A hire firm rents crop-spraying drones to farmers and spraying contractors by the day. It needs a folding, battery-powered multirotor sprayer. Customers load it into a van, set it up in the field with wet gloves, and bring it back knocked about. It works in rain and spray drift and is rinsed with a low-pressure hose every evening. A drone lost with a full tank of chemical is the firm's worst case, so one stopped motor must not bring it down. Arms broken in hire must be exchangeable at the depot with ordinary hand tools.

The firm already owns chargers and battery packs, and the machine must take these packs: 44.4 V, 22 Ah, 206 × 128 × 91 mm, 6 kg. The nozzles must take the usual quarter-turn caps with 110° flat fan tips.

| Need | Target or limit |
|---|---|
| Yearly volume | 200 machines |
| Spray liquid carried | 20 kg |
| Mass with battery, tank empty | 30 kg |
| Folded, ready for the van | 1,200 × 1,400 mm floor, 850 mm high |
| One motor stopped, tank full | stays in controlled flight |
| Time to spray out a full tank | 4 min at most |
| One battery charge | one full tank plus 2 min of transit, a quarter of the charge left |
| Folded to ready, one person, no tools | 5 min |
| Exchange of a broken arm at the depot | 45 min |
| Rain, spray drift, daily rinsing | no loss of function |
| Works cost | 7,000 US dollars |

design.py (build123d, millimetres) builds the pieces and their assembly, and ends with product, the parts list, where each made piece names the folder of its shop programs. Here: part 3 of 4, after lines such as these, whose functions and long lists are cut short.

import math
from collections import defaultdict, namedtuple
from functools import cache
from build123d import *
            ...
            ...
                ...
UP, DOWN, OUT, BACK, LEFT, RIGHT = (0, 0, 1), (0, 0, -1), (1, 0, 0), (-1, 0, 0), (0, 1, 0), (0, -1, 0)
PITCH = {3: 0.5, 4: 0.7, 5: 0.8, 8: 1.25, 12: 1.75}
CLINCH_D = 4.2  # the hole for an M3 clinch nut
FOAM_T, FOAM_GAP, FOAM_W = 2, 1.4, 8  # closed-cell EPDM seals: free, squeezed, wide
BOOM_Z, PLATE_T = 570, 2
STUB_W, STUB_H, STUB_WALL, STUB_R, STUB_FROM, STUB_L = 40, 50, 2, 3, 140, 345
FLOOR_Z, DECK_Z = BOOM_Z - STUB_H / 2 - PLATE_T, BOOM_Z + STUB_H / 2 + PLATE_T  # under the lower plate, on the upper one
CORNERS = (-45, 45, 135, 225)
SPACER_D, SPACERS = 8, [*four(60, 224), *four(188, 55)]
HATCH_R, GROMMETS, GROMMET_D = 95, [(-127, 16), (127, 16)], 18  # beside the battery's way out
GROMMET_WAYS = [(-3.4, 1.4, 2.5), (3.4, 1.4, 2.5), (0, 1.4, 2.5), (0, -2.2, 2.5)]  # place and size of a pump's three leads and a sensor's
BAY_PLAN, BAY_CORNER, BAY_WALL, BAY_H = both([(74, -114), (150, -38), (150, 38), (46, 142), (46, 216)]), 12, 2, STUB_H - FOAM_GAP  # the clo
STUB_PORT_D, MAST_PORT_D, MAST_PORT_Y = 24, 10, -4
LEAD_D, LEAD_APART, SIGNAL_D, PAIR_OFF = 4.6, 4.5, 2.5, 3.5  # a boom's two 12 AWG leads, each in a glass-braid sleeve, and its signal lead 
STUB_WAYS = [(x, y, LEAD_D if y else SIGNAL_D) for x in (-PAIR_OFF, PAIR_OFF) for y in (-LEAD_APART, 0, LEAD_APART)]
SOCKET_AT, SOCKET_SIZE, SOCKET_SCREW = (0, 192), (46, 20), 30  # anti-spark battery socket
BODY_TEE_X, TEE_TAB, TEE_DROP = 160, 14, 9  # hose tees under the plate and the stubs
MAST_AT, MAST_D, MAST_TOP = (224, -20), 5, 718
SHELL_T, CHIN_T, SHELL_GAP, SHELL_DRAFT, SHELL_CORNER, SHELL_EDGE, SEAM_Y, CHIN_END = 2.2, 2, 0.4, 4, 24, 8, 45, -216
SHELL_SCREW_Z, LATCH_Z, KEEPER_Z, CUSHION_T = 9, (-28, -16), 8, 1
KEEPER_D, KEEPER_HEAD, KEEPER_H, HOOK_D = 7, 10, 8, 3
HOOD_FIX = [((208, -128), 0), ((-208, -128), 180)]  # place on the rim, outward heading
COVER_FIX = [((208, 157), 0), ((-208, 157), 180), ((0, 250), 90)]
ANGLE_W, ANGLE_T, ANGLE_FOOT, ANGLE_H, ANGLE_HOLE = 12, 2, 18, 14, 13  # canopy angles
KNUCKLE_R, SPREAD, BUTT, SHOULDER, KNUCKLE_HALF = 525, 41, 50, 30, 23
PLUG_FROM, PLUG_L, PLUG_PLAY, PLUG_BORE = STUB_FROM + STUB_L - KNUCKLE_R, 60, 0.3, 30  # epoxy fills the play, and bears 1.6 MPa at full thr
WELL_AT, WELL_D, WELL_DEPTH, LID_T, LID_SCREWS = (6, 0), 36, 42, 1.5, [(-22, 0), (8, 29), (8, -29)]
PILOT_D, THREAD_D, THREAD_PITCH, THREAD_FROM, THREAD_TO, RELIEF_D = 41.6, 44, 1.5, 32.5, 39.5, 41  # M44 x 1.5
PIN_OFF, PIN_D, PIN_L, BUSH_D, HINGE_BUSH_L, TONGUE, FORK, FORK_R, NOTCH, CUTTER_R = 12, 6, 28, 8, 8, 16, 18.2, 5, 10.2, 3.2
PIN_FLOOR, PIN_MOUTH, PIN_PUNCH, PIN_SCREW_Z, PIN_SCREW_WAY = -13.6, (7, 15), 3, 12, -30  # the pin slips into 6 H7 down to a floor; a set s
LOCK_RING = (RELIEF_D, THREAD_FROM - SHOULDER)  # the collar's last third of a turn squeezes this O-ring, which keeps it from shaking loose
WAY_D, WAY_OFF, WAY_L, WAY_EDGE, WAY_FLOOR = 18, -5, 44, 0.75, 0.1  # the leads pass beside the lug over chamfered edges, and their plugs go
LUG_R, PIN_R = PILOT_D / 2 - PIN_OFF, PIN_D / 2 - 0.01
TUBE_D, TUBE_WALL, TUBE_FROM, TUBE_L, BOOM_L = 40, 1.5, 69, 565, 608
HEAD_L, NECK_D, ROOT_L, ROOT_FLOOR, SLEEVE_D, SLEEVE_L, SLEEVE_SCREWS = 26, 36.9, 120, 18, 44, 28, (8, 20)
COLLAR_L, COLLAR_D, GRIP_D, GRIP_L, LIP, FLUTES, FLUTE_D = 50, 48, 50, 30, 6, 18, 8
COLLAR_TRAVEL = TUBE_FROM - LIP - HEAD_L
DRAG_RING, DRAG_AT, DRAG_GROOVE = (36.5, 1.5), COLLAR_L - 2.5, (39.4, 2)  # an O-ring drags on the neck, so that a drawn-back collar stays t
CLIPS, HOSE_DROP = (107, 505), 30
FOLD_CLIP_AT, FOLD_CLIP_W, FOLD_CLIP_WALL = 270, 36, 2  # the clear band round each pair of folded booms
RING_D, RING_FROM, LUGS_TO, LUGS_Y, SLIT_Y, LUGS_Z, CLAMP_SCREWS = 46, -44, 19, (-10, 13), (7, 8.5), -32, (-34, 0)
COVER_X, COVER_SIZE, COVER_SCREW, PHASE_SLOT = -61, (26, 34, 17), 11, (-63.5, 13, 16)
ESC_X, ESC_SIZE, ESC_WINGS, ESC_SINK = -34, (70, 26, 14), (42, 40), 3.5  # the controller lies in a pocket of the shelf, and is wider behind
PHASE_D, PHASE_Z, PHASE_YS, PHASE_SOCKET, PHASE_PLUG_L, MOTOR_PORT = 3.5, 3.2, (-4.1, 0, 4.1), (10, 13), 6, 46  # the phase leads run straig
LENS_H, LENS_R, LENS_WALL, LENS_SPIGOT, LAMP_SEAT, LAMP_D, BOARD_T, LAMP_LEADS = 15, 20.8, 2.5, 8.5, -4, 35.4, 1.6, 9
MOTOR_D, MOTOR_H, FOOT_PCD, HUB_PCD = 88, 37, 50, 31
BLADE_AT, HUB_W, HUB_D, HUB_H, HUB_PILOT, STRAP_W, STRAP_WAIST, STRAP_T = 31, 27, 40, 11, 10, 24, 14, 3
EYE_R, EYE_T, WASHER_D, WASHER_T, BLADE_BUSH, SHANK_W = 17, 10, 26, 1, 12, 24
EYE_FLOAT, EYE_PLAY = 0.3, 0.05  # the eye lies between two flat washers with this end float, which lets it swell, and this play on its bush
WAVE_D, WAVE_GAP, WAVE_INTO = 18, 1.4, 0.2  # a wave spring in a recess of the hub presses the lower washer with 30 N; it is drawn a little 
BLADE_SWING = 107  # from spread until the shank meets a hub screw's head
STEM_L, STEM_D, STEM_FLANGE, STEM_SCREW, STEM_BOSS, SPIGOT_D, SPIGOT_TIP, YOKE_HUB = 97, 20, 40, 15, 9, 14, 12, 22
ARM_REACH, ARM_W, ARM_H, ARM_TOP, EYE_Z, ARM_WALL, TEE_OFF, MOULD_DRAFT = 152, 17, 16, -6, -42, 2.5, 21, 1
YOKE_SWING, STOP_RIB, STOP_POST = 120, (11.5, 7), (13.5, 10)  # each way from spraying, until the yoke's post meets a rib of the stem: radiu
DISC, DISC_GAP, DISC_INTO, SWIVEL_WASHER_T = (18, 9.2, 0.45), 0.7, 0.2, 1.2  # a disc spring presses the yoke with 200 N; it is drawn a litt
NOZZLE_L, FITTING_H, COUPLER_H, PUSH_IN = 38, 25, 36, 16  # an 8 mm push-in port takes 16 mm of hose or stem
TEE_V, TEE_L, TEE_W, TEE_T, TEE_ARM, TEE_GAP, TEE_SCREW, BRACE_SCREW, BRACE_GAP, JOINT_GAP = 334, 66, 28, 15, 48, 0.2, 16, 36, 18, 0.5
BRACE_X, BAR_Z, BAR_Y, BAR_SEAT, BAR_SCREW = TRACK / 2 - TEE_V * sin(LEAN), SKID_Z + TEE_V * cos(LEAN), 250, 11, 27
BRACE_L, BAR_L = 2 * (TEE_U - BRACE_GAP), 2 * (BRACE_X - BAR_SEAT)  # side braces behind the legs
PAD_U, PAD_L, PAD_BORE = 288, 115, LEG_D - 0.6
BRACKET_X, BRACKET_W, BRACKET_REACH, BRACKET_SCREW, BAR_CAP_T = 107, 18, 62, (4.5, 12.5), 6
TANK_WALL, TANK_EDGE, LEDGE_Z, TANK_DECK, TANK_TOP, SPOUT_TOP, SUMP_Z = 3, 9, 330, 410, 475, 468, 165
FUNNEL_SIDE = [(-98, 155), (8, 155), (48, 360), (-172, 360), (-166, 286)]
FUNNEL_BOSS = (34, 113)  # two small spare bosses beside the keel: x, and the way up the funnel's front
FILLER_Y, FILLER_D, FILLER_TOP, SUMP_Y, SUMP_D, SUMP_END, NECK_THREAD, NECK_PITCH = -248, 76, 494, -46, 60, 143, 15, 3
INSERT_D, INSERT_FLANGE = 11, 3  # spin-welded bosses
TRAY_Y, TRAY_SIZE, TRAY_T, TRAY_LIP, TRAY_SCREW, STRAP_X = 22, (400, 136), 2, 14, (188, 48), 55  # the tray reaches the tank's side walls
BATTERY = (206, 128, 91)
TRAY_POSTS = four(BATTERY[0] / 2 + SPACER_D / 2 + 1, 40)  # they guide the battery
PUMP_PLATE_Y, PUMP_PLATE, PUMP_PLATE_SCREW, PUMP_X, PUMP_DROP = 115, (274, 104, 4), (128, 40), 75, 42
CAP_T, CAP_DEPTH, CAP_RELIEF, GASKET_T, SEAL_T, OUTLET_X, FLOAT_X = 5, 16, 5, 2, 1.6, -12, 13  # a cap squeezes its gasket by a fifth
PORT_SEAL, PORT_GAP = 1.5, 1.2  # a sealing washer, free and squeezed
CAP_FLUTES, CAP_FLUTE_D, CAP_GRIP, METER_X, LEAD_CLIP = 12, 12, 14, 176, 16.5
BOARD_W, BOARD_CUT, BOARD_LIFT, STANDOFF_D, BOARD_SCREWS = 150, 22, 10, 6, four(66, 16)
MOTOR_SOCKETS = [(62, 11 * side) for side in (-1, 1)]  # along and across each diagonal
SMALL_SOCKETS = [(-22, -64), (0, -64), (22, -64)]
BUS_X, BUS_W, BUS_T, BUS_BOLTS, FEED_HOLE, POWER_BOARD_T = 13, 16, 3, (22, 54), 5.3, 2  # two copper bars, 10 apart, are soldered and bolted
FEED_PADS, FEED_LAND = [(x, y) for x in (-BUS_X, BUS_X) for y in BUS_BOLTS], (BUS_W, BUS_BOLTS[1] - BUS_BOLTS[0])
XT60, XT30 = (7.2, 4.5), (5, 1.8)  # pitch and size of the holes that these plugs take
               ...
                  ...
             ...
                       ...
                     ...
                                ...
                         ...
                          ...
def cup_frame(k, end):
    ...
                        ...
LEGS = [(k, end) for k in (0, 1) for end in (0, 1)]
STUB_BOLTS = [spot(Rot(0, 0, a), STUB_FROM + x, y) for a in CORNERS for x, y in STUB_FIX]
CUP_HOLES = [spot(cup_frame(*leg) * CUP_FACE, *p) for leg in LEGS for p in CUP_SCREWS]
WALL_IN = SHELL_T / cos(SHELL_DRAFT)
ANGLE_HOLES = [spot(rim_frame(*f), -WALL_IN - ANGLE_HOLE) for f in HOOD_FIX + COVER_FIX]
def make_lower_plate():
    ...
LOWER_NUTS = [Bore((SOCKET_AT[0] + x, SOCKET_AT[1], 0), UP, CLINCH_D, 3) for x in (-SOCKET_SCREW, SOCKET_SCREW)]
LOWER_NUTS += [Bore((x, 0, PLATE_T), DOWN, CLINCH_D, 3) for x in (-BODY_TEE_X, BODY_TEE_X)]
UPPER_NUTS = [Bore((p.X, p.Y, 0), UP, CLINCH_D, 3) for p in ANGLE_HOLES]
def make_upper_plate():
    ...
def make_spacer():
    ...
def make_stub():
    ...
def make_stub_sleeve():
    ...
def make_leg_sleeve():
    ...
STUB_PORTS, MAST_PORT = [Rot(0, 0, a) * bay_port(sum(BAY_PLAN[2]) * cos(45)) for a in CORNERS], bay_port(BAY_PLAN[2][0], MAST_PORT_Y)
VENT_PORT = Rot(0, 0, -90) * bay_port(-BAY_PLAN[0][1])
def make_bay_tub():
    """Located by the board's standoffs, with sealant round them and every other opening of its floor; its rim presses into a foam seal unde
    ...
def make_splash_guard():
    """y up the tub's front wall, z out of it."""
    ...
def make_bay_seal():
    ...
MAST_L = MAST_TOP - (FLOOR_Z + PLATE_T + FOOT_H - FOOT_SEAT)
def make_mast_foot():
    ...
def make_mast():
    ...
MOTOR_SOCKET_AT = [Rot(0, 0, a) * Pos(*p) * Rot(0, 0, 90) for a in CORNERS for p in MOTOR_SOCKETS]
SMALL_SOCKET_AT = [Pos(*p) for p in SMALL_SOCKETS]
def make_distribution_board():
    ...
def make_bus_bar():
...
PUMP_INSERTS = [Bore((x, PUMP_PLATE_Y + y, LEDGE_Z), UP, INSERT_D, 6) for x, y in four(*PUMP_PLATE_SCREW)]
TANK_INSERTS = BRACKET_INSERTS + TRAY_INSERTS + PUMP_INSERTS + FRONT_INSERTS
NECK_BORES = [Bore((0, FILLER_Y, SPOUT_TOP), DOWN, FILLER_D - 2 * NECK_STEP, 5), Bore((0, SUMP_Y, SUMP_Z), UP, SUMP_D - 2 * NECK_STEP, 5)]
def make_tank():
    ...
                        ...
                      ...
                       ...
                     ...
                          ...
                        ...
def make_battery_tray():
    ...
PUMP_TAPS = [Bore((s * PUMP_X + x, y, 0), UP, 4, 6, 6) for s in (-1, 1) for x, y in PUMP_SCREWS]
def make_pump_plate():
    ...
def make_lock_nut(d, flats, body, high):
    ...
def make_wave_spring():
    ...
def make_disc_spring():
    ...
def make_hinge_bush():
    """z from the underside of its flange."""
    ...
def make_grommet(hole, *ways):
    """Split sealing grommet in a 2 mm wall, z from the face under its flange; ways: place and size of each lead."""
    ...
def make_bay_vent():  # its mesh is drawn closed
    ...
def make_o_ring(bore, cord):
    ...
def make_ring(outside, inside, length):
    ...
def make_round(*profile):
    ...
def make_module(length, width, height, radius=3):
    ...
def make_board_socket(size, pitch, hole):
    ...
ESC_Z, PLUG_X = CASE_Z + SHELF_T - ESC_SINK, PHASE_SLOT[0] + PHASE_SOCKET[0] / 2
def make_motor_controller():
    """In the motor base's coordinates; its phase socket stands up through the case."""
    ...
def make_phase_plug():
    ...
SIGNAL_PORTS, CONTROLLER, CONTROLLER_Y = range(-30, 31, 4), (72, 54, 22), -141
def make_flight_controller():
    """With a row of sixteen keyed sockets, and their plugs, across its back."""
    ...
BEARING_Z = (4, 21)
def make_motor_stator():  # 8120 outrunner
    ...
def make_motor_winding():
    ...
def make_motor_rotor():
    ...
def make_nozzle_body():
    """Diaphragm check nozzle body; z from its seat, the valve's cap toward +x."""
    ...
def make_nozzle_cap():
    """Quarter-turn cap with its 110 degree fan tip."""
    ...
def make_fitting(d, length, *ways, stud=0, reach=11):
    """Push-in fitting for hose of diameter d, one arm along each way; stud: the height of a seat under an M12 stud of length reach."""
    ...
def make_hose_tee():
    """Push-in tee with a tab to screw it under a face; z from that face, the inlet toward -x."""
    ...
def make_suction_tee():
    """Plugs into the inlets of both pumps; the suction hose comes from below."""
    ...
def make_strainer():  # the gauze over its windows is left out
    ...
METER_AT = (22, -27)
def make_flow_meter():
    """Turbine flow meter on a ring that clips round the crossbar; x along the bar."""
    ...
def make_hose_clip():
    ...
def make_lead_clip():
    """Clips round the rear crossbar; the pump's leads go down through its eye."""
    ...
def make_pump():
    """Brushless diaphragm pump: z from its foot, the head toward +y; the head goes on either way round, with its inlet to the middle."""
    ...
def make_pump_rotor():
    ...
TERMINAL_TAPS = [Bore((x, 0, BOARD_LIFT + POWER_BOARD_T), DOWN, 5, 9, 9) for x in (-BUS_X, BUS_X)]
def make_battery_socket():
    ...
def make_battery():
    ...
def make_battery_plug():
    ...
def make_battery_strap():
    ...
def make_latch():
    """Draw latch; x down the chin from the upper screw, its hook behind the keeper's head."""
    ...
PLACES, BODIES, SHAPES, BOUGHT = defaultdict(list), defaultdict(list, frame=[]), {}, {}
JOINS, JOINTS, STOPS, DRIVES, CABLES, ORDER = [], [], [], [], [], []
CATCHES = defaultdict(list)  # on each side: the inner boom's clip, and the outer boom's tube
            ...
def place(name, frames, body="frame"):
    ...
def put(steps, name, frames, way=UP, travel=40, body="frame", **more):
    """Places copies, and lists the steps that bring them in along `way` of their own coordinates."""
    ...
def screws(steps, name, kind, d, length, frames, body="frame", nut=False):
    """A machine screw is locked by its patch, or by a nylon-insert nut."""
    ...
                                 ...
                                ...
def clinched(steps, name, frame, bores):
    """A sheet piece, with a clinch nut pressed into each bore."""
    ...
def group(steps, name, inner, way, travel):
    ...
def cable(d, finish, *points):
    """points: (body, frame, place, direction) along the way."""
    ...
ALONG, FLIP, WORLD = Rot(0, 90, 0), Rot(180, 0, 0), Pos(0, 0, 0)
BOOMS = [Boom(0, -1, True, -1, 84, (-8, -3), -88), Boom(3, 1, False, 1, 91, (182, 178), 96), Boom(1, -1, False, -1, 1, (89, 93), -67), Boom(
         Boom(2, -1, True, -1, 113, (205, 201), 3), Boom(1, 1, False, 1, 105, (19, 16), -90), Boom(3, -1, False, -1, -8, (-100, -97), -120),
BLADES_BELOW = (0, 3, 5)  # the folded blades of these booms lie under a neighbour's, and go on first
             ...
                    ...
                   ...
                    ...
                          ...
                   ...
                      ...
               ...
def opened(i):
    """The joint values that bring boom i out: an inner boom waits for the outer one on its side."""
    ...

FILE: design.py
def lay_body():
    lower = clinched(ORDER, "Lower plate", Pos(0, 0, FLOOR_Z), LOWER_NUTS)
    top = FLOOR_Z + PLATE_T
    put(ORDER, "Spacer", [Pos(*p, top) for p in SPACERS])
    screws(ORDER, "Spacer screw", "ISO7380", 4, 12, [Pos(*p, FLOOR_Z) * FLIP for p in SPACERS if p[1] > CHIN_END])
    join("snap", put(ORDER, "Grommet", [Pos(*p, top) for p in GROMMETS], travel=10), lower)
    socket = put(ORDER, "Battery socket", [Pos(*SOCKET_AT, top)])
    screws(ORDER, "Lid screw", "ISO7380", 3, 8, [Pos(*b.at[:2], top + 3) for b in LOWER_NUTS[:2]])
    standoffs = put(ORDER, "Standoff", [Pos(*p, top) for p in BOARD_SCREWS])
    screws(ORDER, "Board screw", "ISO7380", 3, 6, [Pos(*p, FLOOR_Z) * FLIP for p in BOARD_SCREWS])
    steps = []
    tub = put(steps, "Bay tub", [Pos(0, 0, top)])
    join("snap", put(steps, "Mast grommet", [Pos(0, 0, top) * MAST_PORT], travel=10), tub)
    join("glue", put(steps, "Bay vent", [Pos(0, 0, top) * VENT_PORT], travel=10), tub)
    join("glue", put(steps, "Splash guard", [Pos(0, 0, top) * VENT_PORT * Pos(0, 0, -BAY_WALL) * Rot(0, 180, 0)], travel=10), tub)
    group(ORDER, "bay", steps, UP, 60)
    join("glue", standoffs, tub)
    steps, z = [], top + BOARD_LIFT + POWER_BOARD_T
    board = put(steps, "Distribution board", [Pos(0, 0, top + BOARD_LIFT)])
    join("solder", put(steps, "Motor socket", [Pos(0, 0, z) * f for f in MOTOR_SOCKET_AT]), board)
    join("solder", put(steps, "Small socket", [Pos(0, 0, z) * f for f in SMALL_SOCKET_AT]), board)
    bars = put(steps, "Bus bar", [Pos(x, 0, z) for x in (-BUS_X, BUS_X)])
    screws(steps, "Bus bolt", "ISO7380", 5, 12, [Pos(*p, top + BOARD_LIFT) * FLIP for p in FEED_PADS], nut=True)
    put(steps, "Bus nut", [Pos(*p, z + BUS_T) for p in FEED_PADS], travel=15)
    join("solder", bars, board)
    group(ORDER, "board", steps, UP, 60)
    screws(ORDER, "Board screw", "ISO7380", 3, 6, [Pos(*p, z) for p in BOARD_SCREWS])
    screws(ORDER, "Terminal screw", "ISO7380", 5, 10, heads(Pos(*SOCKET_AT, top), TERMINAL_TAPS, BUS_T))
    for k in range(4):
        steps, at = [], corner(k) * Pos(STUB_FROM - KNUCKLE_R, 0, 0)
        stub = put(steps, "Stub", [at])
        join("glue", put(steps, "Knuckle", [corner(k)], OUT, PLUG_L + 10), stub)
        screws(steps, "Knuckle screw", "ISO4762", 4, 10, heads(corner(k), PLUG_TAPS, STUB_WALL + PLUG_PLAY / 2))
        put(steps, "Lock ring", [corner(k) * branch(side) * Pos((SHOULDER + THREAD_FROM) / 2 - BUTT, 0, 0) * ALONG for side in (1, -1)], travel=35)
        group(ORDER, f"stub {k + 1}", steps, UP, 70)
    put(ORDER, "Stub sleeve", [Pos(p.X, p.Y, top + STUB_WALL) for p in STUB_BOLTS], travel=55)
    put(ORDER, "Leg sleeve", [Pos(p.X, p.Y, top) for p in CUP_HOLES], travel=55)
    steps = []
    upper = clinched(steps, "Upper plate", Pos(0, 0, DECK_Z - PLATE_T), UPPER_NUTS)
    join("glue", put(steps, "Bay seal", [Pos(0, 0, DECK_Z - PLATE_T - FOAM_T)], DOWN), upper)
    group(ORDER, "deck", steps, UP, 40)
    screws(ORDER, "Stub bolt", "ISO4762", 5, 65, [Pos(p.X, p.Y, DECK_Z) for p in STUB_BOLTS], nut=True)
    put(ORDER, "Stub nut", [Pos(p.X, p.Y, FLOOR_Z) * FLIP for p in STUB_BOLTS], travel=15)
    screws(ORDER, "Spacer screw", "ISO7380", 4, 12, [Pos(*p, DECK_Z) for p in SPACERS])
    for leg in LEGS:
        ORDER.append({"put": place("Leg socket", [cup_frame(*leg)]), "from": DOWN, "travel": 20})
        screws(ORDER, "Socket screw", "ISO4762", 4, 65, heads(cup_frame(*leg), CUP_TAPS, DECK_Z - FLOOR_Z))
    tees = [*[stub_tee(k) for k in range(4)], body_tee(0), body_tee(1)]
    put(ORDER, "Hose tee", tees, DOWN, 20)
    screws(ORDER, "Tee screw", "ISO7380", 3, 12, [f * Pos(0, 0, -4) * FLIP for f in tees[:4]])
    screws(ORDER, "Lid screw", "ISO7380", 3, 8, [f * Pos(0, 0, -4) * FLIP for f in tees[4:]])
    for k, fix in enumerate(HOOD_FIX + COVER_FIX, 1):
        steps = []
        clinched(steps, "Canopy angle", rim_frame(*fix) * Pos(-WALL_IN, 0, 0), ANGLE_NUT)
        group(ORDER, f"angle {k}", steps, UP, 20)
    screws(ORDER, "Panel screw", "ISO7380", 3, 6, [Pos(p.X, p.Y, DECK_Z + ANGLE_T) for p in ANGLE_HOLES])
    join("glue", put(ORDER, "Canopy seal", [Pos(0, 0, DECK_Z)]), upper)
    pad = put(ORDER, "Damping pad", [Pos(0, CONTROLLER_Y, DECK_Z)])
    join("glue", pad, upper)
    join("glue", put(ORDER, "Flight controller", [Pos(0, CONTROLLER_Y, DECK_Z + 3)]), pad)
    for name, x in (("Power module", -40), ("Radio receiver", 40)):
        join("glue", put(ORDER, name, [Pos(x, 140, DECK_Z)]), upper)
    foot = put(ORDER, "Mast foot", [Pos(*MAST_AT, top)], travel=60)
    screws(ORDER, "Mast screw", "ISO7380", 5, 10, [Pos(*MAST_AT, FLOOR_Z) * FLIP])
    mast = put(ORDER, "Mast", [Pos(*MAST_AT, MAST_TOP - MAST_L)])
    join("glue", foot + put(ORDER, "Satellite receiver", [Pos(*MAST_AT, MAST_TOP)]), mast)
    return socket, tub


def meter_elbow(): return Plane((METER_X - 28, METER_AT[0] - BAR_Y, BAR_Z + METER_AT[1]), x_dir=DOWN, z_dir=OUT).location
def outlet_elbow(): return Pos(OUTLET_X, SUMP_Y, SUMP_END - SEAL_T - CAP_T - PORT_GAP - 12) * Rot(0, 0, 240)
def stub_tee(k): return corner(k) * Pos(TEE_TAP.at[0], 0, -STUB_H / 2)
def body_tee(k): return Rot(0, 0, 180 * k) * Pos(BODY_TEE_X, 0, FLOOR_Z) * Rot(0, 0, 180)


def lay_tank():
    """Tank, bars and braces are built on the bench, and the legs close round them."""
    steps = []
    tank = put(steps, "Tank", [WORLD])
    for name, at in zip(("Filler neck", "Sump neck"), heads(WORLD, NECK_BORES)):
        join("weld", put(steps, name, [at], travel=15), tank)
    join("weld", put(steps, "Tank insert", heads(WORLD, TANK_INSERTS), travel=15), tank)
    slope = Vector(0, *FUNNEL_SIDE[-1]) - Vector(0, *FUNNEL_SIDE[0])
    front = Plane((0, *FUNNEL_SIDE[0]), x_dir=OUT, z_dir=Vector(OUT).cross(slope)).location
    join("weld", put(steps, "Funnel boss", [front * Pos(*p) for p in both([FUNNEL_BOSS])], travel=15), tank)
    inner, at = [], Pos(0, SUMP_Y, SUMP_END - SEAL_T) * FLIP
    cap = put(inner, "Sump cap", [at])
    join("snap", put(inner, "Sump gasket", [at], DOWN), cap)
    put(inner, "Outlet seal", [at * Pos(OUTLET_X, 0, CAP_T)], travel=10)
    put(inner, "Outlet elbow", [outlet_elbow()], DOWN, 20)
    put(inner, "Strainer", [at * Pos(OUTLET_X, 0, 0) * FLIP])
    put(inner, "Port seal", [at * Pos(FLOAT_X, 0, 0) * FLIP], travel=10)
    put(inner, "Level switch", [at * Pos(FLOAT_X, 0, -PORT_GAP) * FLIP])
    put(inner, "Port nut", [at * Pos(FLOAT_X, 0, CAP_T)], travel=10)
    group(steps, "sump", inner, DOWN, 60)
    inner, at = [], Pos(0, FILLER_Y, FILLER_TOP + SEAL_T)
    cap = put(inner, "Filler cap", [at], body="filler cap")
    join("snap", put(inner, "Filler gasket", [at], DOWN, body="filler cap"), cap)
    put(inner, "Port seal", [at * Pos(0, 0, CAP_T)], travel=10, body="filler cap")
    put(inner, "Tank vent", [at * Pos(0, 0, CAP_T + PORT_GAP)], travel=15, body="filler cap")
    put(inner, "Port nut", [at * FLIP], travel=20, body="filler cap")
    group(steps, "filler", inner, UP, 25)
    JOINTS.append({"name": "filler cap", "type": "screw", "on": "frame", "moves": "filler cap", "at": xyz(at.position), "axis": UP, "pitch": NECK_PITCH, "range": [0, 360 * CAP_DEPTH / NECK_PITCH], "comes_out": True})
    inner, at = [], Pos(0, TRAY_Y, TANK_DECK + INSERT_FLANGE)
    put(inner, "Battery tray", [at])
    put(inner, "Spacer", [at * Pos(*p, TRAY_T) for p in TRAY_POSTS])
    screws(inner, "Spacer screw", "ISO7380", 4, 12, [at * Pos(*p, 0) * FLIP for p in TRAY_POSTS])
    group(steps, "tray", inner, UP, 80)
    screws(steps, "Tank screw", "ISO7380", 5, 12, heads(WORLD, TRAY_INSERTS, INSERT_FLANGE + TRAY_T))
    inner, at = [], Pos(0, PUMP_PLATE_Y, LEDGE_Z - INSERT_FLANGE - PUMP_PLATE[2])
    put(inner, "Pump plate", [at])
    for k, s in enumerate((-1, 1)):
        foot, name = at * Pos(s * PUMP_X, 0, 0), f"pump {k + 1}"
        shaft = foot * facing((0, 0, -PUMP_DROP), LEFT)
        unit = place("Pump", [foot]) + place("Pump rotor", [shaft], name)
        if k:
            join("press", put(inner, "Suction tee", [at * Pos(0, 40, -PUMP_DROP)], OUT, PUSH_IN + 4) * 2, ["Pump-1", "Pump-2"])  # a port's collet and O-ring grip the stem
        inner.append({"put": unit, "from": OUT if k else DOWN, "travel": PUSH_IN + 4})
        JOINTS.append({"name": name, "type": "hinge", "on": "frame", "moves": name, "at": xyz(shaft.position), "axis": LEFT})
        DRIVES.append({"joint": name, "by": unit, "rated": 0.1, "peak": 0.2, "speed": 27000})
    screws(inner, "Pump screw", "ISO4762", 4, 8, heads(at, PUMP_TAPS, 4))
    group(steps, "pumps", inner, DOWN, 200)
    screws(steps, "Tank screw", "ISO7380", 5, 12, heads(WORLD, PUMP_INSERTS, INSERT_FLANGE + PUMP_PLATE[2]))
    join("press", put(steps, "Pump outlet", [at * facing((s * (PUMP_X + 46), 40, -PUMP_DROP), (s, 0, 0)) for s in (-1, 1)], travel=PUSH_IN + 4), ["Pump-1", "Pump-2"])  # collets too
    seats = [Rot(0, 0, a) * Pos(x, -BAR_Y, BAR_Z) for a in (0, 180) for x in (-BRACKET_X, BRACKET_X)]
    brackets = put(steps, "Tank bracket", seats, DOWN)
    screws(steps, "Bracket screw", "ISO7380", 5, 16, heads(WORLD, BRACKET_INSERTS, INSERT_FLANGE + 5))
    bars = []
    for a in (0, 180):
        inner, at = [], Rot(0, 0, a) * Pos(0, -BAR_Y, BAR_Z)
        bars += put(inner, "Crossbar", [at * Plane((0, 0, 0), x_dir=LEFT, z_dir=OUT).location]) * 2
        if not a:
            join("clamp", put(inner, "Flow meter", [at * Pos(METER_X, 0, 0)], OUT, 40), bars[:1])
            put(inner, "Meter elbow", [meter_elbow()], DOWN, 15)
        else:
            for x, _ in GROMMETS:
                join("clamp", put(inner, "Lead clip", [at * Pos(x, 0, 0)], (x / abs(x), 0, 0), 85), bars[-1:])
        tees = [at * Plane((s * BRACE_X, 0, 0), x_dir=LEFT, z_dir=(-s, 0, 0)).location for s in (-1, 1)]
        join("glue", put(inner, "Bar tee", tees, DOWN), bars[-1:])  # bonded, so that the bar takes the brackets' torque off the tank's bosses
        screws(inner, "Bar screw", "ISO7380", 4, 25, [f for tee in tees for f in heads(tee, BAR_TEE_BORES[1:2])])
        group(steps, f"crossbar {a // 180 + 1}", inner, heading(at, RIGHT), 70)
    join("clamp", put(steps, "Bar cap", seats, RIGHT), bars)
    join("clamp", brackets, bars)
    screws(steps, "Bar cap screw", "ISO4762", 3, 12, [f for seat in seats for f in heads(seat, BAR_CAP_BORES)])
    put(steps, "Side brace", [gear(k) * Plane((0, TEE_V, 0), x_dir=UP, z_dir=OUT).location for k in (0, 1)], travel=BRACE_L)
    screws(steps, "Brace set screw", "ISO4026", 5, 6, [f for tee in PLACES["Bar tee"] for f in heads(tee, BAR_TEE_TAP, 0.0)])
    group(ORDER, "tank", steps, DOWN, 200)


def lay_gear():
    put(ORDER, "Leg", [along_leg(*leg, JOINT_GAP) for leg in LEGS], DOWN, 40)
    screws(ORDER, "Leg bolt", "ISO7380", 4, 30, [f for leg in LEGS for f in heads(cup_frame(*leg), CUP_BORES[:1])])
    for k in (0, 1):
        steps = []
        skid = put(steps, "Skid", [gear(k)])
        join("press", put(steps, "Skid pad", [gear(k) * Pos(u, 0, 0) * ALONG for u in (-PAD_U, PAD_U)], along=skid[0]), skid)
        group(ORDER, f"skid {k + 1}", steps, heading(gear(k), UP), 60)
    tees = [tee_frame(*leg) for leg in LEGS]
    put(ORDER, "Leg tee base", tees, DOWN, 25)
    put(ORDER, "Leg tee cap", tees, UP, 25)
    screws(ORDER, "Leg bolt", "ISO7380", 4, 30, [f for tee in tees for f in heads(tee, tee_bores(1))])


def lay_motor_base(bench, i, b):
    """Built and wired on the bench. Four long screws draw the motor and the case's pillars onto the shelf."""
    n, head, steps = i + 1, motor_frame(b), []
    boom, foot = f"boom {n}", head * Pos(0, 0, CASE_TOP)
    clamp = put(steps, "Tube clamp", [head], body=boom)
    controller = put(steps, "Motor controller", [head], body=boom)
    join("glue", controller, clamp)
    put(steps, "Controller case", [head], body=boom)
    join("press", put(steps, "Phase plug", [foot * Pos(PLUG_X, 0, PHASE_Z)], OUT, 10, boom), controller)  # its sprung contacts hold it
    motor = place("Motor stator", [foot], boom) + place("Motor rotor", [level(head, CASE_TOP, b.hub)], f"rotor {n}")
    parts = place("Motor winding", [foot], boom) + place("Motor bearing", [foot * Pos(0, 0, z) for z in BEARING_Z], boom)
    steps.append({"put": motor + parts, "path": [xyz(heading(head, OUT) * 10), [0, 0, 20]]})
    screws(steps, "Motor screw", "ISO4762", 4, 30, heads(head, MOTOR_BORES), boom)
    screws(steps, "Case screw", "ISO7380", 3, 10, heads(head, CASE_END_HOLES), boom)
    put(steps, "Lead cover", [foot * Pos(COVER_X, 0, 0)], body=boom)
    screws(steps, "Lead cover screw", "ISO7380", 3, 20, heads(head, COVER_TAPS, COVER_SIZE[2]), boom)
    inner, tip = [], head * Pos(SHELF_TO, 0, 0) * ALONG
    lens = put(inner, "Lens", [tip], body=boom)
    join("glue", put(inner, "Lamp board", [tip * Pos(0, 0, LAMP_SEAT - BOARD_T)], DOWN, 12, boom), lens)
    group(steps, f"lamp {n}", inner, heading(head, OUT), 15)
    screws(steps, "Lens screw", "ISO4026", 3, 3, heads(head, CLAMP_BORES[-2:], -0.26), boom)
    group(bench, f"motor {n}", steps, heading(head, OUT), 110)
    screws(bench, "Clocking screw", "ISO7380", 4, 6, heads(head, CLOCK_TAPS), boom)
    screws(bench, "Clamp screw", "ISO4762", 4, 20, heads(head, CLAMP_BORES[:2]), boom)
    return clamp, motor

def lay_boom(i, b):
    n, at, steps = i + 1, boom_frame(b), []
    boom, roll, catch = f"boom {n}", Rot(90 - 90 * b.side, 0, 0), CATCHES[i // 2]
    root = put(steps, "Boom root", [at * roll], body=boom)
    join("press", put(steps, "Hinge bush", [at * Pos(0, b.side * PIN_OFF, 0) * f * Pos(0, 0, TONGUE / 2) for f in (WORLD, FLIP)], travel=20, body=boom), root)
    inner, seat = [], at * Pos(TUBE_FROM - COLLAR_L, 0, 0) * ALONG
    put(inner, "Lock collar", [seat], body=f"collar {n}")
    drag = put(inner, "Collar ring", [seat * Pos(0, 0, DRAG_AT)], travel=10, body=f"collar {n}")
    group(steps, f"collar {n}", inner, heading(at, OUT), ROOT_L)
    seat = at * Pos(TUBE_FROM, 0, 0) * ALONG
    tube = put(steps, "Boom tube", [seat], travel=60, body=boom)
    join("glue", tube, root)
    join("glue", put(steps, "Boom sleeve", [seat], travel=TUBE_L + 5, body=boom), tube)
    screws(steps, "Sleeve screw", "ISO7380", 4, 8, heads(seat, sleeve_bores(SLEEVE_D)), boom)
    join("clamp", put(steps, "Hose clip", [at * Pos(CLIPS[0], 0, 0)], OUT, TUBE_L, boom), tube)
    if b.outer:
        catch += tube
    else:
        catch += put(steps, "Boom clip", [at * Plane((FOLD_CLIP_AT, 0, 0), x_dir=(0, -b.side, 0), z_dir=OUT).location], travel=TUBE_L, body=boom)
        join("glue", catch, tube)
    join("clamp", put(steps, "Hose clip", [at * Pos(CLIPS[1], 0, 0)], OUT, TUBE_L, boom), tube)
    clamp, motor = lay_motor_base(steps, i, b)
    join("clamp", clamp, tube)
    stem, spring, yoke = lay_nozzle_leg(steps, i, b)
    way = heading(hinge_frame(b), OUT)
    lift = [] if b.outer else [[0, 0, 80]]  # an inner boom's nozzles are lifted past the legs
    ORDER.extend([{"group": boom, "steps": steps}, {"put": ["@" + boom], "path": [xyz(way * 40), *lift, xyz(way * 350)]}])
    pivot, knuckle = corner(b.corner) * pin_frame(b.side), [f"Knuckle-{b.corner + 1}"]
    put(ORDER, "Hinge pin", [pivot * Pos(0, 0, PIN_FLOOR)])
    screws(ORDER, "Pin screw", "ISO4026", 3, 5, heads(corner(b.corner), [pin_tap(b.side)], PIN_R + 5 - LUG_R))
    after = {k: v for k, v in opened(i).items() if k != boom}
    JOINTS.append({"name": boom, "type": "hinge", "on": "frame", "moves": boom, "at": xyz(pivot.position), "axis": [0, 0, -b.side], "range": [0, fold(b)], "after": {**UNCROSS.get(i, {}), **after}, "holds_by": catch})
    STOPS.append({"joint": boom, "at": fold(b), "between": root + knuckle})
    JOINTS.append({"name": f"collar {n}", "type": "turn-slide", "on": boom, "moves": f"collar {n}", "at": xyz(at.position), "axis": xyz(heading(at, BACK)),
                   "range": {"slide": [0, COLLAR_TRAVEL]}, "after": opened(i), "holds_by": drag + root})
    JOINTS.append({"name": f"rotor {n}", "type": "hinge", "on": boom, "moves": f"rotor {n}", "at": xyz(spot(motor_frame(b), z=CASE_TOP)), "axis": UP, "after": opened(i)})
    ends = [across(b) - YOKE_SWING, across(b) + YOKE_SWING]
    JOINTS.append({"name": f"yoke {n}", "type": "hinge", "on": boom, "moves": f"yoke {n}", "at": xyz(yoke_frame(b).position), "axis": UP, "range": ends, "after": opened(i), "holds_by": spring + yoke})
    STOPS.extend({"joint": f"yoke {n}", "at": end, "between": yoke + stem} for end in ends)
    DRIVES.append({"joint": f"rotor {n}", "by": motor, "rated": 2.5, "peak": 5, "speed": 27000})


UNCROSS = {4: {"rotor 5": -93, "rotor 6": 57}, 5: {"rotor 5": -93}, 7: {"rotor 8": 8}}  # blades that lie across each other are turned apart first


def lay_nozzle_leg(bench, i, b):
    n, steps, head, at = i + 1, [], motor_frame(b) * Pos(0, 0, LUGS_Z), yoke_frame(b)
    boom, body = f"boom {n}", f"yoke {n}"
    stem = put(bench, "Nozzle stem", [head], DOWN, 20, boom)
    bosses = [head * Pos(x, 0, -STEM_BOSS) * FLIP for x in (-STEM_SCREW, STEM_SCREW)]
    put(bench, "Stem washer", bosses, travel=10, body=boom)
    screws(bench, "Stem screw", "ISO4762", 4, 16, [boss * Pos(0, 0, 0.8) for boss in bosses], boom)
    yoke = put(steps, "Nozzle yoke", [at], body=body)
    eyes = [at * Rot(0, 0, a) * Pos(ARM_REACH, 0, EYE_Z - ARM_WALL) for a in (0, 180)]
    for eye in eyes:
        steps.append({"put": place("Nozzle body", [eye], body) + place("Nozzle cap", [eye * Pos(0, 0, -NOZZLE_L)], body), "from": DOWN, "travel": 30})
    put(steps, "Leg hose tee", [at * Pos(0, TEE_OFF, -YOKE_HUB - 10)], DOWN, 40, body)
    inlet = at * Pos(0, TEE_OFF, ARM_WALL - YOKE_HUB)
    fittings = put(steps, "Hose fitting", [inlet, *[f * Pos(0, 0, ARM_WALL) for f in eyes]], travel=25, body=body)
    join("press", put(steps, "Hose coupler", [inlet * Pos(0, 0, FITTING_H)], travel=PUSH_IN + 4, body=body), fittings[:1])  # the fitting's collet grips the stem
    group(bench, body, steps, DOWN, 25)
    end = at * Pos(0, 0, -YOKE_HUB - DISC_GAP)
    spring = put(bench, "Swivel spring", [end], DOWN, 10, body=boom)
    put(bench, "Swivel washer", [end * FLIP], travel=10, body=boom)
    screws(bench, "Swivel screw", "TAPPING", 4.8, 16, [end * Pos(0, 0, -SWIVEL_WASHER_T) * FLIP], boom)
    return stem, spring, yoke


def lay_propeller(i, b):
    """Built on the bench from two blades paired within 0.1 g, and balanced on its pilot bore before it goes on the motor."""
    n, at, steps = i + 1, level(motor_frame(b), CASE_TOP + MOTOR_H, b.hub), []
    rotor, floor = f"rotor {n}", at * Pos(0, 0, HUB_H + EYE_FLOAT - WAVE_GAP)
    put(steps, "Hub", [at], body=rotor)
    eyes = [floor * Pos(x, 0, 0) for x in (BLADE_AT, -BLADE_AT)]
    put(steps, "Blade bush", eyes, travel=15, body=rotor)
    put(steps, "Blade spring", eyes, travel=20, body=rotor)
    washers = put(steps, "Blade washer", [eye * Pos(0, 0, WAVE_GAP) for eye in eyes], travel=20, body=rotor)
    lower_first = (0, 1) if b.hand * sin(b.hub - b.blades[0]) > 0 else (1, 0)
    blades = {k: put(steps, "Blade CCW" if b.hand > 0 else "Blade CW", [level(eyes[k], WAVE_GAP + WASHER_T + EYE_T / 2, b.blades[k])], travel=25, body=f"blade {n}{'ab'[k]}")[0] for k in lower_first}
    put(steps, "Blade washer", [eye * Pos(0, 0, BUSH_L - WASHER_T) for eye in eyes], travel=15, body=rotor)
    put(steps, "Hub strap", [floor * Pos(0, 0, BUSH_L)], travel=15, body=rotor)
    screws(steps, "Blade bolt", "ISO4762", 5, 25, [eye * Pos(0, 0, BUSH_L + STRAP_T) for eye in eyes], rotor)
    group(ORDER, f"propeller {n}", steps, UP, 40)
    screws(ORDER, "Hub screw", "ISO4762", 4, 20, heads(at, HUB_BORES[:4]), rotor)
    for k, eye in enumerate(eyes):
        name, spread = f"blade {n}{'ab'[k]}", blade_turn(b, k)
        JOINTS.append({"name": name, "type": "hinge", "on": rotor, "moves": name, "at": xyz(eye.position), "axis": UP, "range": [spread - BLADE_SWING, spread + BLADE_SWING],
                       "after": {**opened(i), f"blade {n}{'ba'[k]}": blade_turn(b, 1 - k)}, "holds_by": [washers[k], blades[k]]})


OUT_BEHIND = [[0, 0, -250], [0, 400, 0]]  # under the folded nozzle legs


def onward(*moves):
    """Carries the last step's way further out."""
    step = ORDER[-1]
    step["path"] = [xyz(Vector(step.pop("from")) * step.pop("travel")), *moves]


def lay_covers(tub):
    """After every lead is drawn in and plugged."""
    for port in STUB_PORTS:
        inward = heading(port, UP)
        ORDER.append({"put": (grommet := place("Stub grommet", [Pos(0, 0, FLOOR_Z + PLATE_T) * port])), "path": [xyz(inward * 25), [0, 0, 6], xyz(inward * 28), [0, 0, 80]]})
        join("snap", grommet, tub)
    put(ORDER, "Knuckle lid", [corner(k) * Pos(0, 0, STUB_H / 2) for k in range(4)])
    screws(ORDER, "Lid screw", "ISO7380", 3, 8, [f for k in range(4) for f in heads(corner(k), LID_TAPS, LID_T)])
    under, deck, steps = Pos(0, 0, DECK_Z - PLATE_T), Pos(0, 0, DECK_Z), []
    cover = put(steps, "Rear cover", [deck])  # the hood lifts off after its latch and two screws, the rear cover after three
    join("glue", put(steps, "Seam seal", [deck], travel=100), cover)
    group(ORDER, "rear cover", steps, UP, 60)
    steps, at = [], deck * KEEPER_FRAME
    put(steps, "Hood", [deck])
    put(steps, "Canopy washer", [at], travel=10)
    put(steps, "Latch keeper", [at * Pos(0, 0, CUSHION_T)], travel=10)
    screws(steps, "Keeper screw", "ISO7380", 3, 16, [at * Pos(0, 0, CUSHION_T + KEEPER_H)], nut=True)
    put(steps, "Latch nut", [at * Pos(0, 0, -SHELL_T) * FLIP], travel=10)
    group(ORDER, "hood", steps, UP, 100)
    seats = heads(deck, HOOD_BORES[:-1] + COVER_BORES)
    put(ORDER, "Canopy washer", seats, travel=10)
    screws(ORDER, "Lid screw", "ISO7380", 3, 8, [seat * Pos(0, 0, CUSHION_T) for seat in seats])
    put(ORDER, "Chin", [under], RIGHT)
    screws(ORDER, "Spacer screw", "ISO7380", 4, 12, heads(under, CHIN_BORES[2:]))
    at = under * LATCH_FRAMES[1]
    ORDER.append({"put": place("Latch", [at]), "path": [xyz(heading(at, BACK) * HOOK_D), xyz(heading(at, UP) * 20)]})
    screws(ORDER, "Latch screw", "ISO7380", 3, 10, [under * f * Pos(0, 0, 1.5) for f in LATCH_FRAMES], nut=True)
    onward([0, -20, 0], [0, 0, 200])
    put(ORDER, "Latch nut", [under * f * Pos(0, 0, -CHIN_T) * FLIP for f in LATCH_FRAMES], travel=60)
    onward([0, 0, -70], [0, 480, 0], *OUT_BEHIND)


def lay_battery(socket):
    """Last of all: the pack slides in from behind, and its plug makes the machine live."""
    at = Pos(0, TRAY_Y, TANK_DECK + INSERT_FLANGE)
    battery = put(ORDER, "Battery", [at * Pos(0, 0, TRAY_T)], LEFT, 310)
    onward(*OUT_BEHIND)
    straps = put(ORDER, "Battery strap", [at * Pos(x, 0, 0) for x in (-STRAP_X, STRAP_X)], in_place="wound")
    join("tie", straps, battery)
    join("tie", straps, ["Battery tray-1"])
    join("press", put(ORDER, "Battery plug", [Pos(*SOCKET_AT, FLOOR_Z + PLATE_T - 10)], DOWN, 15), socket)  # its sprung contacts hold it


RED, DARK, GREY, HOSE = "red rubber", "black rubber", "grey rubber", "#d9dcd8 plastic"
CONTROLLER_BACK, SIGNAL_Z = CONTROLLER_Y + CONTROLLER[1] / 2 + 6, DECK_Z + 12


def fixed(*points): return [("frame", WORLD, at, way) for at, way in points]
def to_controller(x): return fixed(((x, -70, SIGNAL_Z + 2), RIGHT), ((x, CONTROLLER_BACK, SIGNAL_Z), RIGHT))
def from_controller(x): return fixed(((x, CONTROLLER_BACK, SIGNAL_Z), LEFT), ((x, -75, SIGNAL_Z), LEFT))


def wire_boom(i, b):
    boom, s, hub, at, head = f"boom {i + 1}", b.side, Rot(0, 0, CORNERS[b.corner]) * Pos(0, 0, BOOM_Z), boom_frame(b), motor_frame(b)
    along, across = MOTOR_SOCKETS[s > 0]
    top = FLOOR_Z + PLATE_T + BOARD_LIFT + POWER_BOARD_T + 16 - BOOM_Z
    port, way, pair, end = SIGNAL_PORTS[4 + 2 * b.corner + (s > 0)], s * WAY_OFF, s * PAIR_OFF, ESC_X + ESC_SIZE[0] / 2
    for d, finish, z in ((LEAD_D, RED, LEAD_APART), (LEAD_D, DARK, -LEAD_APART), (SIGNAL_D, GREY, 0)):
        start = [("frame", hub, (along, across + 0.8 * z, top), UP), ("frame", hub, (along + 16, across + 0.8 * z, top + 16), OUT)] if z else [
            *from_controller(port), ("frame", hub, (40, pair, 24), (1, 0, -0.2))]
        cable(d, finish, *start, *[("frame", hub, (x, pair, z), OUT) for x in (STUB_FROM - 16, STUB_FROM)], ("frame", corner(b.corner), (-14, pair, z), OUT), ("frame", hinge_frame(b), (-27, way, z), OUT),
              ("frame", hinge_frame(b), (-1, way, z), OUT), (boom, at, (1, way, z), OUT), (boom, at, (ROOT_FLOOR, way, z), OUT), (boom, at, (ROOT_L, 0, z), OUT), (boom, head, (-60, z, 3), OUT), (boom, head, (end, z, 3), OUT),
              (boom, head, (end + 14.5, z, 17.5), UP), (boom, head, (end, z, 32), BACK))
    for y in PHASE_YS:
        cable(PHASE_D, DARK, *[(boom, head, (x, y, CASE_TOP + PHASE_Z), OUT) for x in (PLUG_X + PHASE_PLUG_L, -MOTOR_PORT)])
    for k, finish in ((1, RED), (-1, DARK)):
        cable(1.2, finish, (boom, head, (end, 9 * k, 35), OUT), (boom, head, (20, 2.2 * k, 25), DOWN), (boom, head, (20, 2.2 * k, 12), DOWN), (boom, head, (SHELF_TO + LAMP_SEAT - BOARD_T, LAMP_LEADS * k, 0), OUT))
    yoke, leg = f"yoke {i + 1}", yoke_frame(b)
    inlet, tee = ARM_WALL - YOKE_HUB + FITTING_H + COUPLER_H, spot(head.inverse() * leg, 0, TEE_OFF)
    bow = (tee.X / 2 - 50, math.copysign(44, tee.Y), -46)  # on the coupler's side of the stem
    # The hose hangs in a loop under the hinge, long enough for the open boom, and in a bow before the yoke.
    cable(8, HOSE, ("frame", stub_tee(b.corner), (-TEE_TAB, 21 * s, -TEE_DROP), (0, s, 0)), ("frame", corner(b.corner), (-38, 44 * s, -34), (1, -0.1 * s, 0)),
          ("frame", corner(b.corner), (24, 28 * s, -35), (1, 0.2 * s, 0)), (boom, at, (30, -4 * s, -36), (1, 0.1 * s, 0.1)), *[(boom, at, (x, 0, -HOSE_DROP), OUT) for x in (CLIPS[0] - 6, CLIPS[1] + 6)],
          (boom, head, bow, (1, 0, -0.2)),
          (yoke, leg, (0, TEE_OFF, inlet + 4), DOWN), (yoke, leg, (0, TEE_OFF, inlet - 8), DOWN))
    for k in (1, -1):
        cable(8, HOSE, (yoke, leg, (14 * k, TEE_OFF, -YOKE_HUB - 10), (k, 0, 0)), (yoke, leg, (72 * k, 18, -14), (k, -0.2, 0.5)), (yoke, leg, (k * (ARM_REACH - 27), 3, 3), (k, -0.15, 0)),
              (yoke, leg, (k * ARM_REACH, 0, EYE_Z + FITTING_H + 1), DOWN), (yoke, leg, (k * ARM_REACH, 0, EYE_Z + FITTING_H - 5), DOWN))


def wire_body():
    board = FLOOR_Z + PLATE_T + BOARD_LIFT + POWER_BOARD_T
    small, ports = board + 12, LEDGE_Z - INSERT_FLANGE - PUMP_PLATE[2] - PUMP_DROP

    def down_the_back(hole, dx, dy):
        """Through a grommet, past the side of the battery, and through the clip on the rear crossbar."""
        x, y, clip = hole[0] + dx, hole[1] + dy, BAR_Y - LEAD_CLIP + dy
        return fixed(((x * 0.8, y - 22, 580), (x, 90, -20)), ((x, y, 556), DOWN), ((x, y, 534), DOWN), ((x, y + 60, 500), (0, 1, -0.2)), ((x, clip, 420), DOWN), ((x, clip, 300), DOWN))

    for x, finish in ((-BUS_X, RED), (BUS_X, DARK)):
        cable(12, finish, *fixed(((x, TRAY_Y + BATTERY[1] / 2, 470), LEFT), ((x, SOCKET_AT[1] - 49, 470), LEFT), ((x, SOCKET_AT[1], FLOOR_Z - 24), UP)))
    for s, (sx, sy), hole in zip((-1, 1), SMALL_SOCKETS[::2], GROMMETS):
        for k, finish, (dx, dy, d) in zip((-1, 1, 0), (DARK, RED, GREY), GROMMET_WAYS):
            start = fixed(((sx + 2.5 * k, sy, small), UP), ((sx + 2.5 * k, sy + 16, 584), LEFT)) if k else from_controller(s * SIGNAL_PORTS[12])
            x = s * PUMP_X + dx
            cable(d, finish, *start, *fixed(((55 * s, dx * -s, 586), (s, 0.4, 0))), *down_the_back(hole, dx, dy),
                  *fixed(((x + 20 * s, 170, 230), RIGHT), ((x, 100, 230), RIGHT), ((x, 75, ports - 22.5), UP)))
    sensors = [fixed(((-66, 150, 212), (0, -1, -0.8)), ((FLOAT_X, 0, 102), RIGHT), ((FLOAT_X, SUMP_Y, SUMP_END - SEAL_T + PORT_GAP - 12), UP)),
               fixed(((165, 190, 255), (1, -1, 0)), ((205, 100, 280), RIGHT), ((METER_X + 6, -170, 295), RIGHT), ((METER_X, METER_AT[0] + 12 - BAR_Y, BAR_Z + METER_AT[1]), RIGHT))]
    for s, hole, end in zip((-1, 1), GROMMETS, sensors):
        cable(SIGNAL_D, DARK, *from_controller(s * SIGNAL_PORTS[13]), *fixed(((55 * s, -7, 588), (s, 0.4, 0))), *down_the_back(hole, *GROMMET_WAYS[3][:2]), *end)
    for k, finish in ((-1, DARK), (1, RED)):
        cable(2, finish, *fixed(((2.5 * k, SMALL_SOCKETS[1][1], small), UP), ((2.5 * k - 10, -20, 606), LEFT), ((2.5 * k - 48, 121, DECK_Z + 7), LEFT)))
    cable(3.5, DARK, *fixed(((-30, 121, DECK_Z + 7), RIGHT)), *to_controller(SIGNAL_PORTS[0]))
    cable(3, GREY, *fixed(((40, 120, DECK_Z + 7), RIGHT)), *to_controller(SIGNAL_PORTS[14]))
    x, y = MAST_AT
    cable(3, DARK, *fixed(((x, y + 7, MAST_TOP - 1), DOWN), ((x, y + 7, 640), DOWN), ((x, MAST_PORT_Y, 596), DOWN), ((x - 26, MAST_PORT_Y, BOOM_Z), BACK), ((140, MAST_PORT_Y, BOOM_Z), BACK),
                          ((90, -22, 584), BACK), ((45, -40, 604), (-0.4, -1, 0.3))), *to_controller(SIGNAL_PORTS[15]))

    port_y = PUMP_PLATE_Y + 40
    cable(12, HOSE, ("frame", outlet_elbow(), (16, 0, 0), OUT), *fixed(((-68, -105, 118), BACK), ((-142, -65, 152), (-0.6, 0.7, 0.6)), ((-160, 10, 195), (0.2, 1, 0.3)),
                                                                    ((-60, 135, 196), (1, 0.5, 0)), ((0, port_y, ports - 32), UP), ((0, port_y, ports - 20), UP)))
    meter = (METER_AT[0] - BAR_Y, BAR_Z + METER_AT[1])
    cable(8, HOSE, *fixed(((PUMP_X + 54, port_y, ports), OUT), ((215, 70, 290), RIGHT), ((238, -190, 293), RIGHT), ((METER_X + 22, *meter), BACK), ((METER_X + 12, *meter), BACK)))
    rises = [[("frame", meter_elbow(), (10, 0, 0), OUT), *fixed(((186, -212, 250), (1, 0.4, 0)), ((240, -130, 300), (0.2, 1, 0.8)))], fixed(((-PUMP_X - 54, port_y, ports), BACK), ((-240, 110, 320), (-0.2, -0.4, 1)))]
    for k, s in enumerate((1, -1)):
        cable(8, HOSE, *rises[k], *fixed(((232 * s, 0, 490), UP)), ("frame", body_tee(k), (-TEE_TAB - 23, 0, -TEE_DROP), OUT), ("frame", body_tee(k), (-TEE_TAB - 13, 0, -TEE_DROP), OUT))
    for k, a in enumerate(CORNERS):
        sx, sy = round(cos(a) / cos(45)), round(sin(a) / sin(45))
        cable(8, HOSE, *fixed(((sx * (BODY_TEE_X + TEE_TAB), sy * 13, FLOOR_Z - TEE_DROP), (0, sy, 0)), ((sx * 190, sy * 120, FLOOR_Z - TEE_DROP), (0.3 * sx, sy, 0))),
              ("frame", stub_tee(k), (-130, 0, -TEE_DROP), OUT), ("frame", stub_tee(k), (-TEE_TAB - 13, 0, -TEE_DROP), OUT))


def show():
    booms = list(enumerate(BOOMS, 1))
    return [{"move": {"rotor 6": UNCROSS[4]["rotor 6"], **UNCROSS[7]}, "seconds": 0.3}, {"move": {"rotor 5": UNCROSS[4]["rotor 5"]}, "seconds": 0.4},
            {"move": {f"boom {n}": fold(b) for n, b in booms if b.outer}, "seconds": 1}, {"move": {f"boom {n}": fold(b) for n, b in booms if not b.outer}, "seconds": 1},
            {"move": {**{f"collar {n}.slide": COLLAR_TRAVEL for n, b in booms}, **{f"collar {n}.turn": 1680 for n, b in booms}, **{f"yoke {n}": across(b) for n, b in booms},
                      **{f"blade {n}{'ab'[k]}": blade_turn(b, k) for n, b in booms for k in (0, 1)}}, "seconds": 1.2},
            {"move": {**{f"rotor {n}": 1440 * b.hand for n, b in booms}, "pump 1": 1440, "pump 2": 1440}, "seconds": 2.4, "steady": True}]


def copies(name, shape=None): return [at * (shape or SHAPES[name]) for at in PLACES[name]]
def female(bores): return [{"male": False, "d": b.d, "pitch": PITCH[b.d], "from": b.at, "to": xyz(Vector(b.at) + Vector(b.way) * b.thread)} for b in bores]
def thread(male, d, pitch, a, b): return {"male": male, "d": d, "pitch": pitch, "from": xyz(a), "to": xyz(b)}
def made(name, material, finish, **more): return {name: {"folder": name.lower().replace(" ", "_"), "material": material, "finish": finish, **more}}
def bought(name, what, finish, material, grams, **more): return {name: {"bought": what, "finish": finish, "material": material, "grams": grams, **more}}


if __name__ == "__main__":
    battery_socket, bay_tub = lay_body()
    lay_tank()
    lay_gear()
    for i, b in sorted(enumerate(BOOMS), key=lambda item: item[1].outer):
        lay_boom(i, b)
        wire_boom(i, b)
    wire_body()
    lay_covers(bay_tub)
    for i, b in sorted(enumerate(BOOMS), key=lambda item: item[0] not in BLADES_BELOW):
        lay_propeller(i, b)
    lay_battery(battery_socket)

    assembly = Compound(children=[
        *copies("Lower plate", make_lower_plate()),  # Lower plate
        *copies("Upper plate", make_upper_plate()),  # Upper plate
        *copies("Spacer", make_spacer()),  # Spacer
        *copies("Stub", make_stub()),  # Stub
        *copies("Stub sleeve", make_stub_sleeve()),  # Stub sleeve
        *copies("Leg sleeve", make_leg_sleeve()),  # Leg sleeve
        *copies("Knuckle", make_knuckle()),  # Knuckle
        *copies("Knuckle lid", make_knuckle_lid()),  # Knuckle lid
        *copies("Hood", make_hood()),  # Hood
        *copies("Rear cover", make_rear_cover()),  # Rear cover
        *copies("Chin", make_chin()),  # Chin
        *copies("Canopy angle", make_canopy_angle()),  # Canopy angle
        *copies("Mast foot", make_mast_foot()),  # Mast foot
        *copies("Mast", make_mast()),  # Mast
        *copies("Distribution board", make_distribution_board()),  # Distribution board
        *copies("Bus bar", make_bus_bar()),  # Bus bar
        *copies("Bay tub", make_bay_tub()),  # Bay tub
        *copies("Splash guard", make_splash_guard()),  # Splash guard
        *copies("Bay seal", make_bay_seal()),  # Bay seal
        *copies("Canopy seal", make_canopy_seal()),  # Canopy seal
        *copies("Seam seal", make_seam_seal()),  # Seam seal
        *copies("Boom root", make_boom_root()),  # Boom root
        *copies("Lock collar", make_lock_collar()),  # Lock collar
        *copies("Boom sleeve", make_boom_sleeve()),  # Boom sleeve
        *copies("Boom tube", make_boom_tube()),  # Boom tube
        *copies("Boom clip", make_boom_clip()),  # Boom clip
        *copies("Tube clamp", make_tube_clamp()),  # Tube clamp
        *copies("Controller case", make_controller_case()),  # Controller case
        *copies("Lead cover", make_lead_cover()),  # Lead cover
        *copies("Lens", make_lens()),  # Lens
        *copies("Lamp board", make_lamp_board()),  # Lamp board
        *copies("Hub", make_hub()),  # Hub
        *copies("Hub strap", make_hub_strap()),  # Hub strap
        *copies("Blade bush", make_blade_bush()),  # Blade bush
        *copies("Blade CW", make_blade_cw()),  # Blade CW
        *copies("Blade CCW", make_blade_ccw()),  # Blade CCW
        *copies("Nozzle stem", make_nozzle_stem()),  # Nozzle stem
        *copies("Nozzle yoke", make_nozzle_yoke()),  # Nozzle yoke
        *copies("Leg socket", make_leg_socket()),  # Leg socket
        *copies("Leg", make_leg()),  # Leg
        *copies("Skid", make_skid()),  # Skid
        *copies("Skid pad", make_skid_pad()),  # Skid pad
        *copies("Leg tee cap", make_leg_tee_cap()),  # Leg tee cap
        *copies("Leg tee base", make_leg_tee_base()),  # Leg tee base
        *copies("Side brace", make_side_brace()),  # Side brace
        *copies("Crossbar", make_crossbar()),  # Crossbar
        *copies("Bar tee", make_bar_tee()),  # Bar tee
        *copies("Tank bracket", make_tank_bracket()),  # Tank bracket
        *copies("Bar cap", make_bar_cap()),  # Bar cap
        *copies("Tank", make_tank()),  # Tank
        *copies("Filler neck", make_filler_neck()),  # Filler neck
        *copies("Sump neck", make_sump_neck()),  # Sump neck
        *copies("Filler cap", make_filler_cap()),  # Filler cap
        *copies("Filler gasket", make_filler_gasket()),  # Filler gasket
        *copies("Sump cap", make_sump_cap()),  # Sump cap
        *copies("Sump gasket", make_sump_gasket()),  # Sump gasket
        *copies("Battery tray", make_battery_tray()),  # Battery tray
        *copies("Pump plate", make_pump_plate()),  # Pump plate
        *copies("Motor stator", make_motor_stator()),  # Motor stator
        *copies("Motor winding", make_motor_winding()),  # Motor winding
        *copies("Motor bearing", make_ring(24, 12, 6)),  # Motor bearing
        *copies("Motor rotor", make_motor_rotor()),  # Motor rotor
        *copies("Motor controller", make_motor_controller()),  # Motor controller
        *copies("Phase plug", make_phase_plug()),  # Phase plug
        *copies("Hinge bush", make_hinge_bush()),  # Hinge bush
        *copies("Hinge pin", make_round((0, 0), (PIN_R - 0.4, 0), (PIN_R, 0.8), (PIN_R, PIN_L - 0.8), (PIN_R - 0.4, PIN_L), (0, PIN_L))),  # Hinge pin
        *copies("Lock ring", make_o_ring(*LOCK_RING)),  # Lock ring
        *copies("Collar ring", make_o_ring(*DRAG_RING)),  # Collar ring
        *copies("Blade washer", make_ring(WASHER_D, BLADE_BUSH + 0.2, WASHER_T)),  # Blade washer
        *copies("Blade spring", make_wave_spring()),  # Blade spring
        *copies("Lead clip", make_lead_clip()),  # Lead clip
        *copies("Stem washer", make_ring(9, 4.3, 0.8)),  # Stem washer
        *copies("Clinch nut", make_round((1.5, -0.9), (CLINCH_D / 2, -0.9), (CLINCH_D / 2, 0), (3.15, 0), (3.15, 1.5), (1.5, 1.5))),  # Clinch nut
        *copies("Hose clip", make_hose_clip()),  # Hose clip
        *copies("Nozzle body", make_nozzle_body()),  # Nozzle body
        *copies("Nozzle cap", make_nozzle_cap()),  # Nozzle cap
        *copies("Hose fitting", make_round((6, 0), (8.5, 0), (8.5, 9), (7, 11), (7, FITTING_H), (4, FITTING_H), (4, FITTING_H - PUSH_IN), (6, FITTING_H - PUSH_IN))),  # Hose fitting
        *copies("Hose coupler", make_round((2.8, -PUSH_IN), (4, -PUSH_IN), (4, 0), (6.5, 1), (6.5, 8), (5.5, 10), (5.5, 18), (7, 20), (7, COUPLER_H), (4, COUPLER_H), (4, COUPLER_H - PUSH_IN), (2.8, COUPLER_H - PUSH_IN))),  # Hose coupler
        *copies("Hose tee", make_hose_tee()),  # Hose tee
        *copies("Suction tee", make_suction_tee()),  # Suction tee
        *copies("Pump outlet", make_round((3, -PUSH_IN), (4, -PUSH_IN), (4, 0), (7, 1), (7, PUSH_IN + 4), (4, PUSH_IN + 4), (4, 4), (3, 4))),  # Pump outlet
        *copies("Flow meter", make_flow_meter()),  # Flow meter
        *copies("Meter elbow", make_fitting(8, 21, OUT, stud=10)),  # Meter elbow
        *copies("Tee screw"),  # Tee screw
        *copies("Leg hose tee", make_fitting(8, 21, OUT, BACK, stud=10)),  # Leg hose tee
        *copies("Swivel spring", make_disc_spring()),  # Swivel spring
        *copies("Swivel washer", make_ring(15, 5.3, SWIVEL_WASHER_T)),  # Swivel washer
        *copies("Tank insert", make_round((0, -12), (INSERT_D / 2, -12), (INSERT_D / 2, 0), (9, 0), (9, INSERT_FLANGE), (2.5, INSERT_FLANGE), (2.5, -9.5), (0, -9.5))),  # Tank insert
        *copies("Funnel boss", make_round((0, 0), (5, 0), (4, 5), (1.5, 5), (1.5, 1), (0, 1))),  # Funnel boss
        *copies("Outlet elbow", make_fitting(12, 24, OUT, stud=12, reach=16)),  # Outlet elbow
        *copies("Outlet seal", make_ring(17, 12, PORT_SEAL)),  # Outlet seal
        *copies("Port seal", make_ring(14, 8, PORT_SEAL)),  # Port seal
        *copies("Port nut", make_lock_nut(8, 13, 4, 4)),  # Port nut
        *copies("Strainer", make_strainer()),  # Strainer
        *copies("Level switch", make_round((0, -12), (4, -12), (4, 0), (7, 0), (7, 4), (3.5, 4), (3.5, 14), (9, 14), (9, 30), (3.5, 30), (3.5, 38), (0, 38))),  # Level switch
        *copies("Tank vent", make_round((2, -11), (4, -11), (4, 0), (8, 0), (8, 4), (6, 6), (2, 6))),  # Tank vent
        *copies("Pump", make_pump()),  # Pump
        *copies("Pump rotor", make_pump_rotor()),  # Pump rotor
        *copies("Battery", make_battery()),  # Battery
        *copies("Battery strap", make_battery_strap()),  # Battery strap
        *copies("Battery socket", make_battery_socket()),  # Battery socket
        *copies("Battery plug", make_battery_plug()),  # Battery plug
        *copies("Motor socket", make_board_socket((15.6, 8.2, 16), *XT60)),  # Motor socket
        *copies("Small socket", make_board_socket((10.2, 5.2, 12), *XT30)),  # Small socket
        *copies("Standoff", make_ring(STANDOFF_D, 3, BOARD_LIFT)),  # Standoff
        *copies("Grommet", make_grommet(GROMMET_D, *GROMMET_WAYS)),  # Grommet
        *copies("Stub grommet", make_grommet(STUB_PORT_D, *STUB_WAYS)),  # Stub grommet
        *copies("Mast grommet", make_grommet(MAST_PORT_D, (0, 0, 3))),  # Mast grommet
        *copies("Bay vent", make_bay_vent()),  # Bay vent
        *copies("Damping pad", make_module(66, 48, 3)),  # Damping pad
        *copies("Flight controller", make_flight_controller()),  # Flight controller
        *copies("Power module", make_module(54, 38, 14)),  # Power module
        *copies("Radio receiver", make_module(50, 40, 13)),  # Radio receiver
        *copies("Satellite receiver", make_round((MAST_D / 2 + 0.05, -14), (4.5, -14), (5, -1), (22, 0), (26.5, 3), (27, 7), (24, 11), (14, 13), (0, 13.5), (0, 0), (MAST_D / 2 + 0.05, 0))),  # Satellite receiver
        *copies("Latch", make_latch()),  # Latch
        *copies("Latch keeper", make_round((1.6, 0), (KEEPER_D / 2, 0), (KEEPER_D / 2, KEEPER_H - 2), (KEEPER_HEAD / 2, KEEPER_H - 2), (KEEPER_HEAD / 2, KEEPER_H), (1.6, KEEPER_H))),  # Latch keeper
        *copies("Canopy washer", make_ring(7, 3.2, CUSHION_T)),  # Canopy washer
        *copies("Stub nut", make_lock_nut(5, 8, 4.7, 6.2)),  # Stub nut
        *copies("Bus nut", make_lock_nut(5, 8, 4.7, 6.2)),  # Bus nut
        *copies("Latch nut", make_lock_nut(3, 5.5, 2.4, 4)),  # Latch nut
        *copies("Stub bolt"),  # Stub bolt
        *copies("Socket screw"),  # Socket screw
        *copies("Spacer screw"),  # Spacer screw
        *copies("Panel screw"),  # Panel screw
        *copies("Board screw"),  # Board screw
        *copies("Knuckle screw"),  # Knuckle screw
        *copies("Lid screw"),  # Lid screw
        *copies("Mast screw"),  # Mast screw
        *copies("Tank screw"),  # Tank screw
        *copies("Pump screw"),  # Pump screw
        *copies("Bracket screw"),  # Bracket screw
        *copies("Bar screw"),  # Bar screw
        *copies("Bar cap screw"),  # Bar cap screw
        *copies("Brace set screw"),  # Brace set screw
        *copies("Leg bolt"),  # Leg bolt
        *copies("Latch screw"),  # Latch screw
        *copies("Sleeve screw"),  # Sleeve screw
        *copies("Clamp screw"),  # Clamp screw
        *copies("Motor screw"),  # Motor screw
        *copies("Lead cover screw"),  # Lead cover screw
        *copies("Case screw"),  # Case screw
        *copies("Lens screw"),  # Lens screw
        *copies("Stem screw"),  # Stem screw
        *copies("Swivel screw"),  # Swivel screw
        *copies("Hub screw"),  # Hub screw
        *copies("Blade bolt"),  # Blade bolt
        *copies("Bus bolt"),  # Bus bolt
        *copies("Terminal screw"),  # Terminal screw
        *copies("Keeper screw"),  # Keeper screw
        *copies("Pin screw"),  # Pin screw
        *copies("Clocking screw"),  # Clocking screw
    ])

    BLACK, PLASTIC, CARBON, ORANGE, BLADES, BLUE, NATURAL, WHITE = "#1b1c20 anodised", "#1c1c1e plastic", "#222326 plastic", "#f2640f plastic", "#2b323d plastic", "#2a55c8 plastic", "#ececf2 plastic", "#f5f5f3 plastic"
    MOTOR, PUMP = "brushless outrunner motor 8120, 100 rpm/V, 12S, rated 1100 W, 15 kg peak thrust, on two 6901 bearings", "diaphragm pump with brushless motor and driver, 44 V 60 W, 5 L/min"
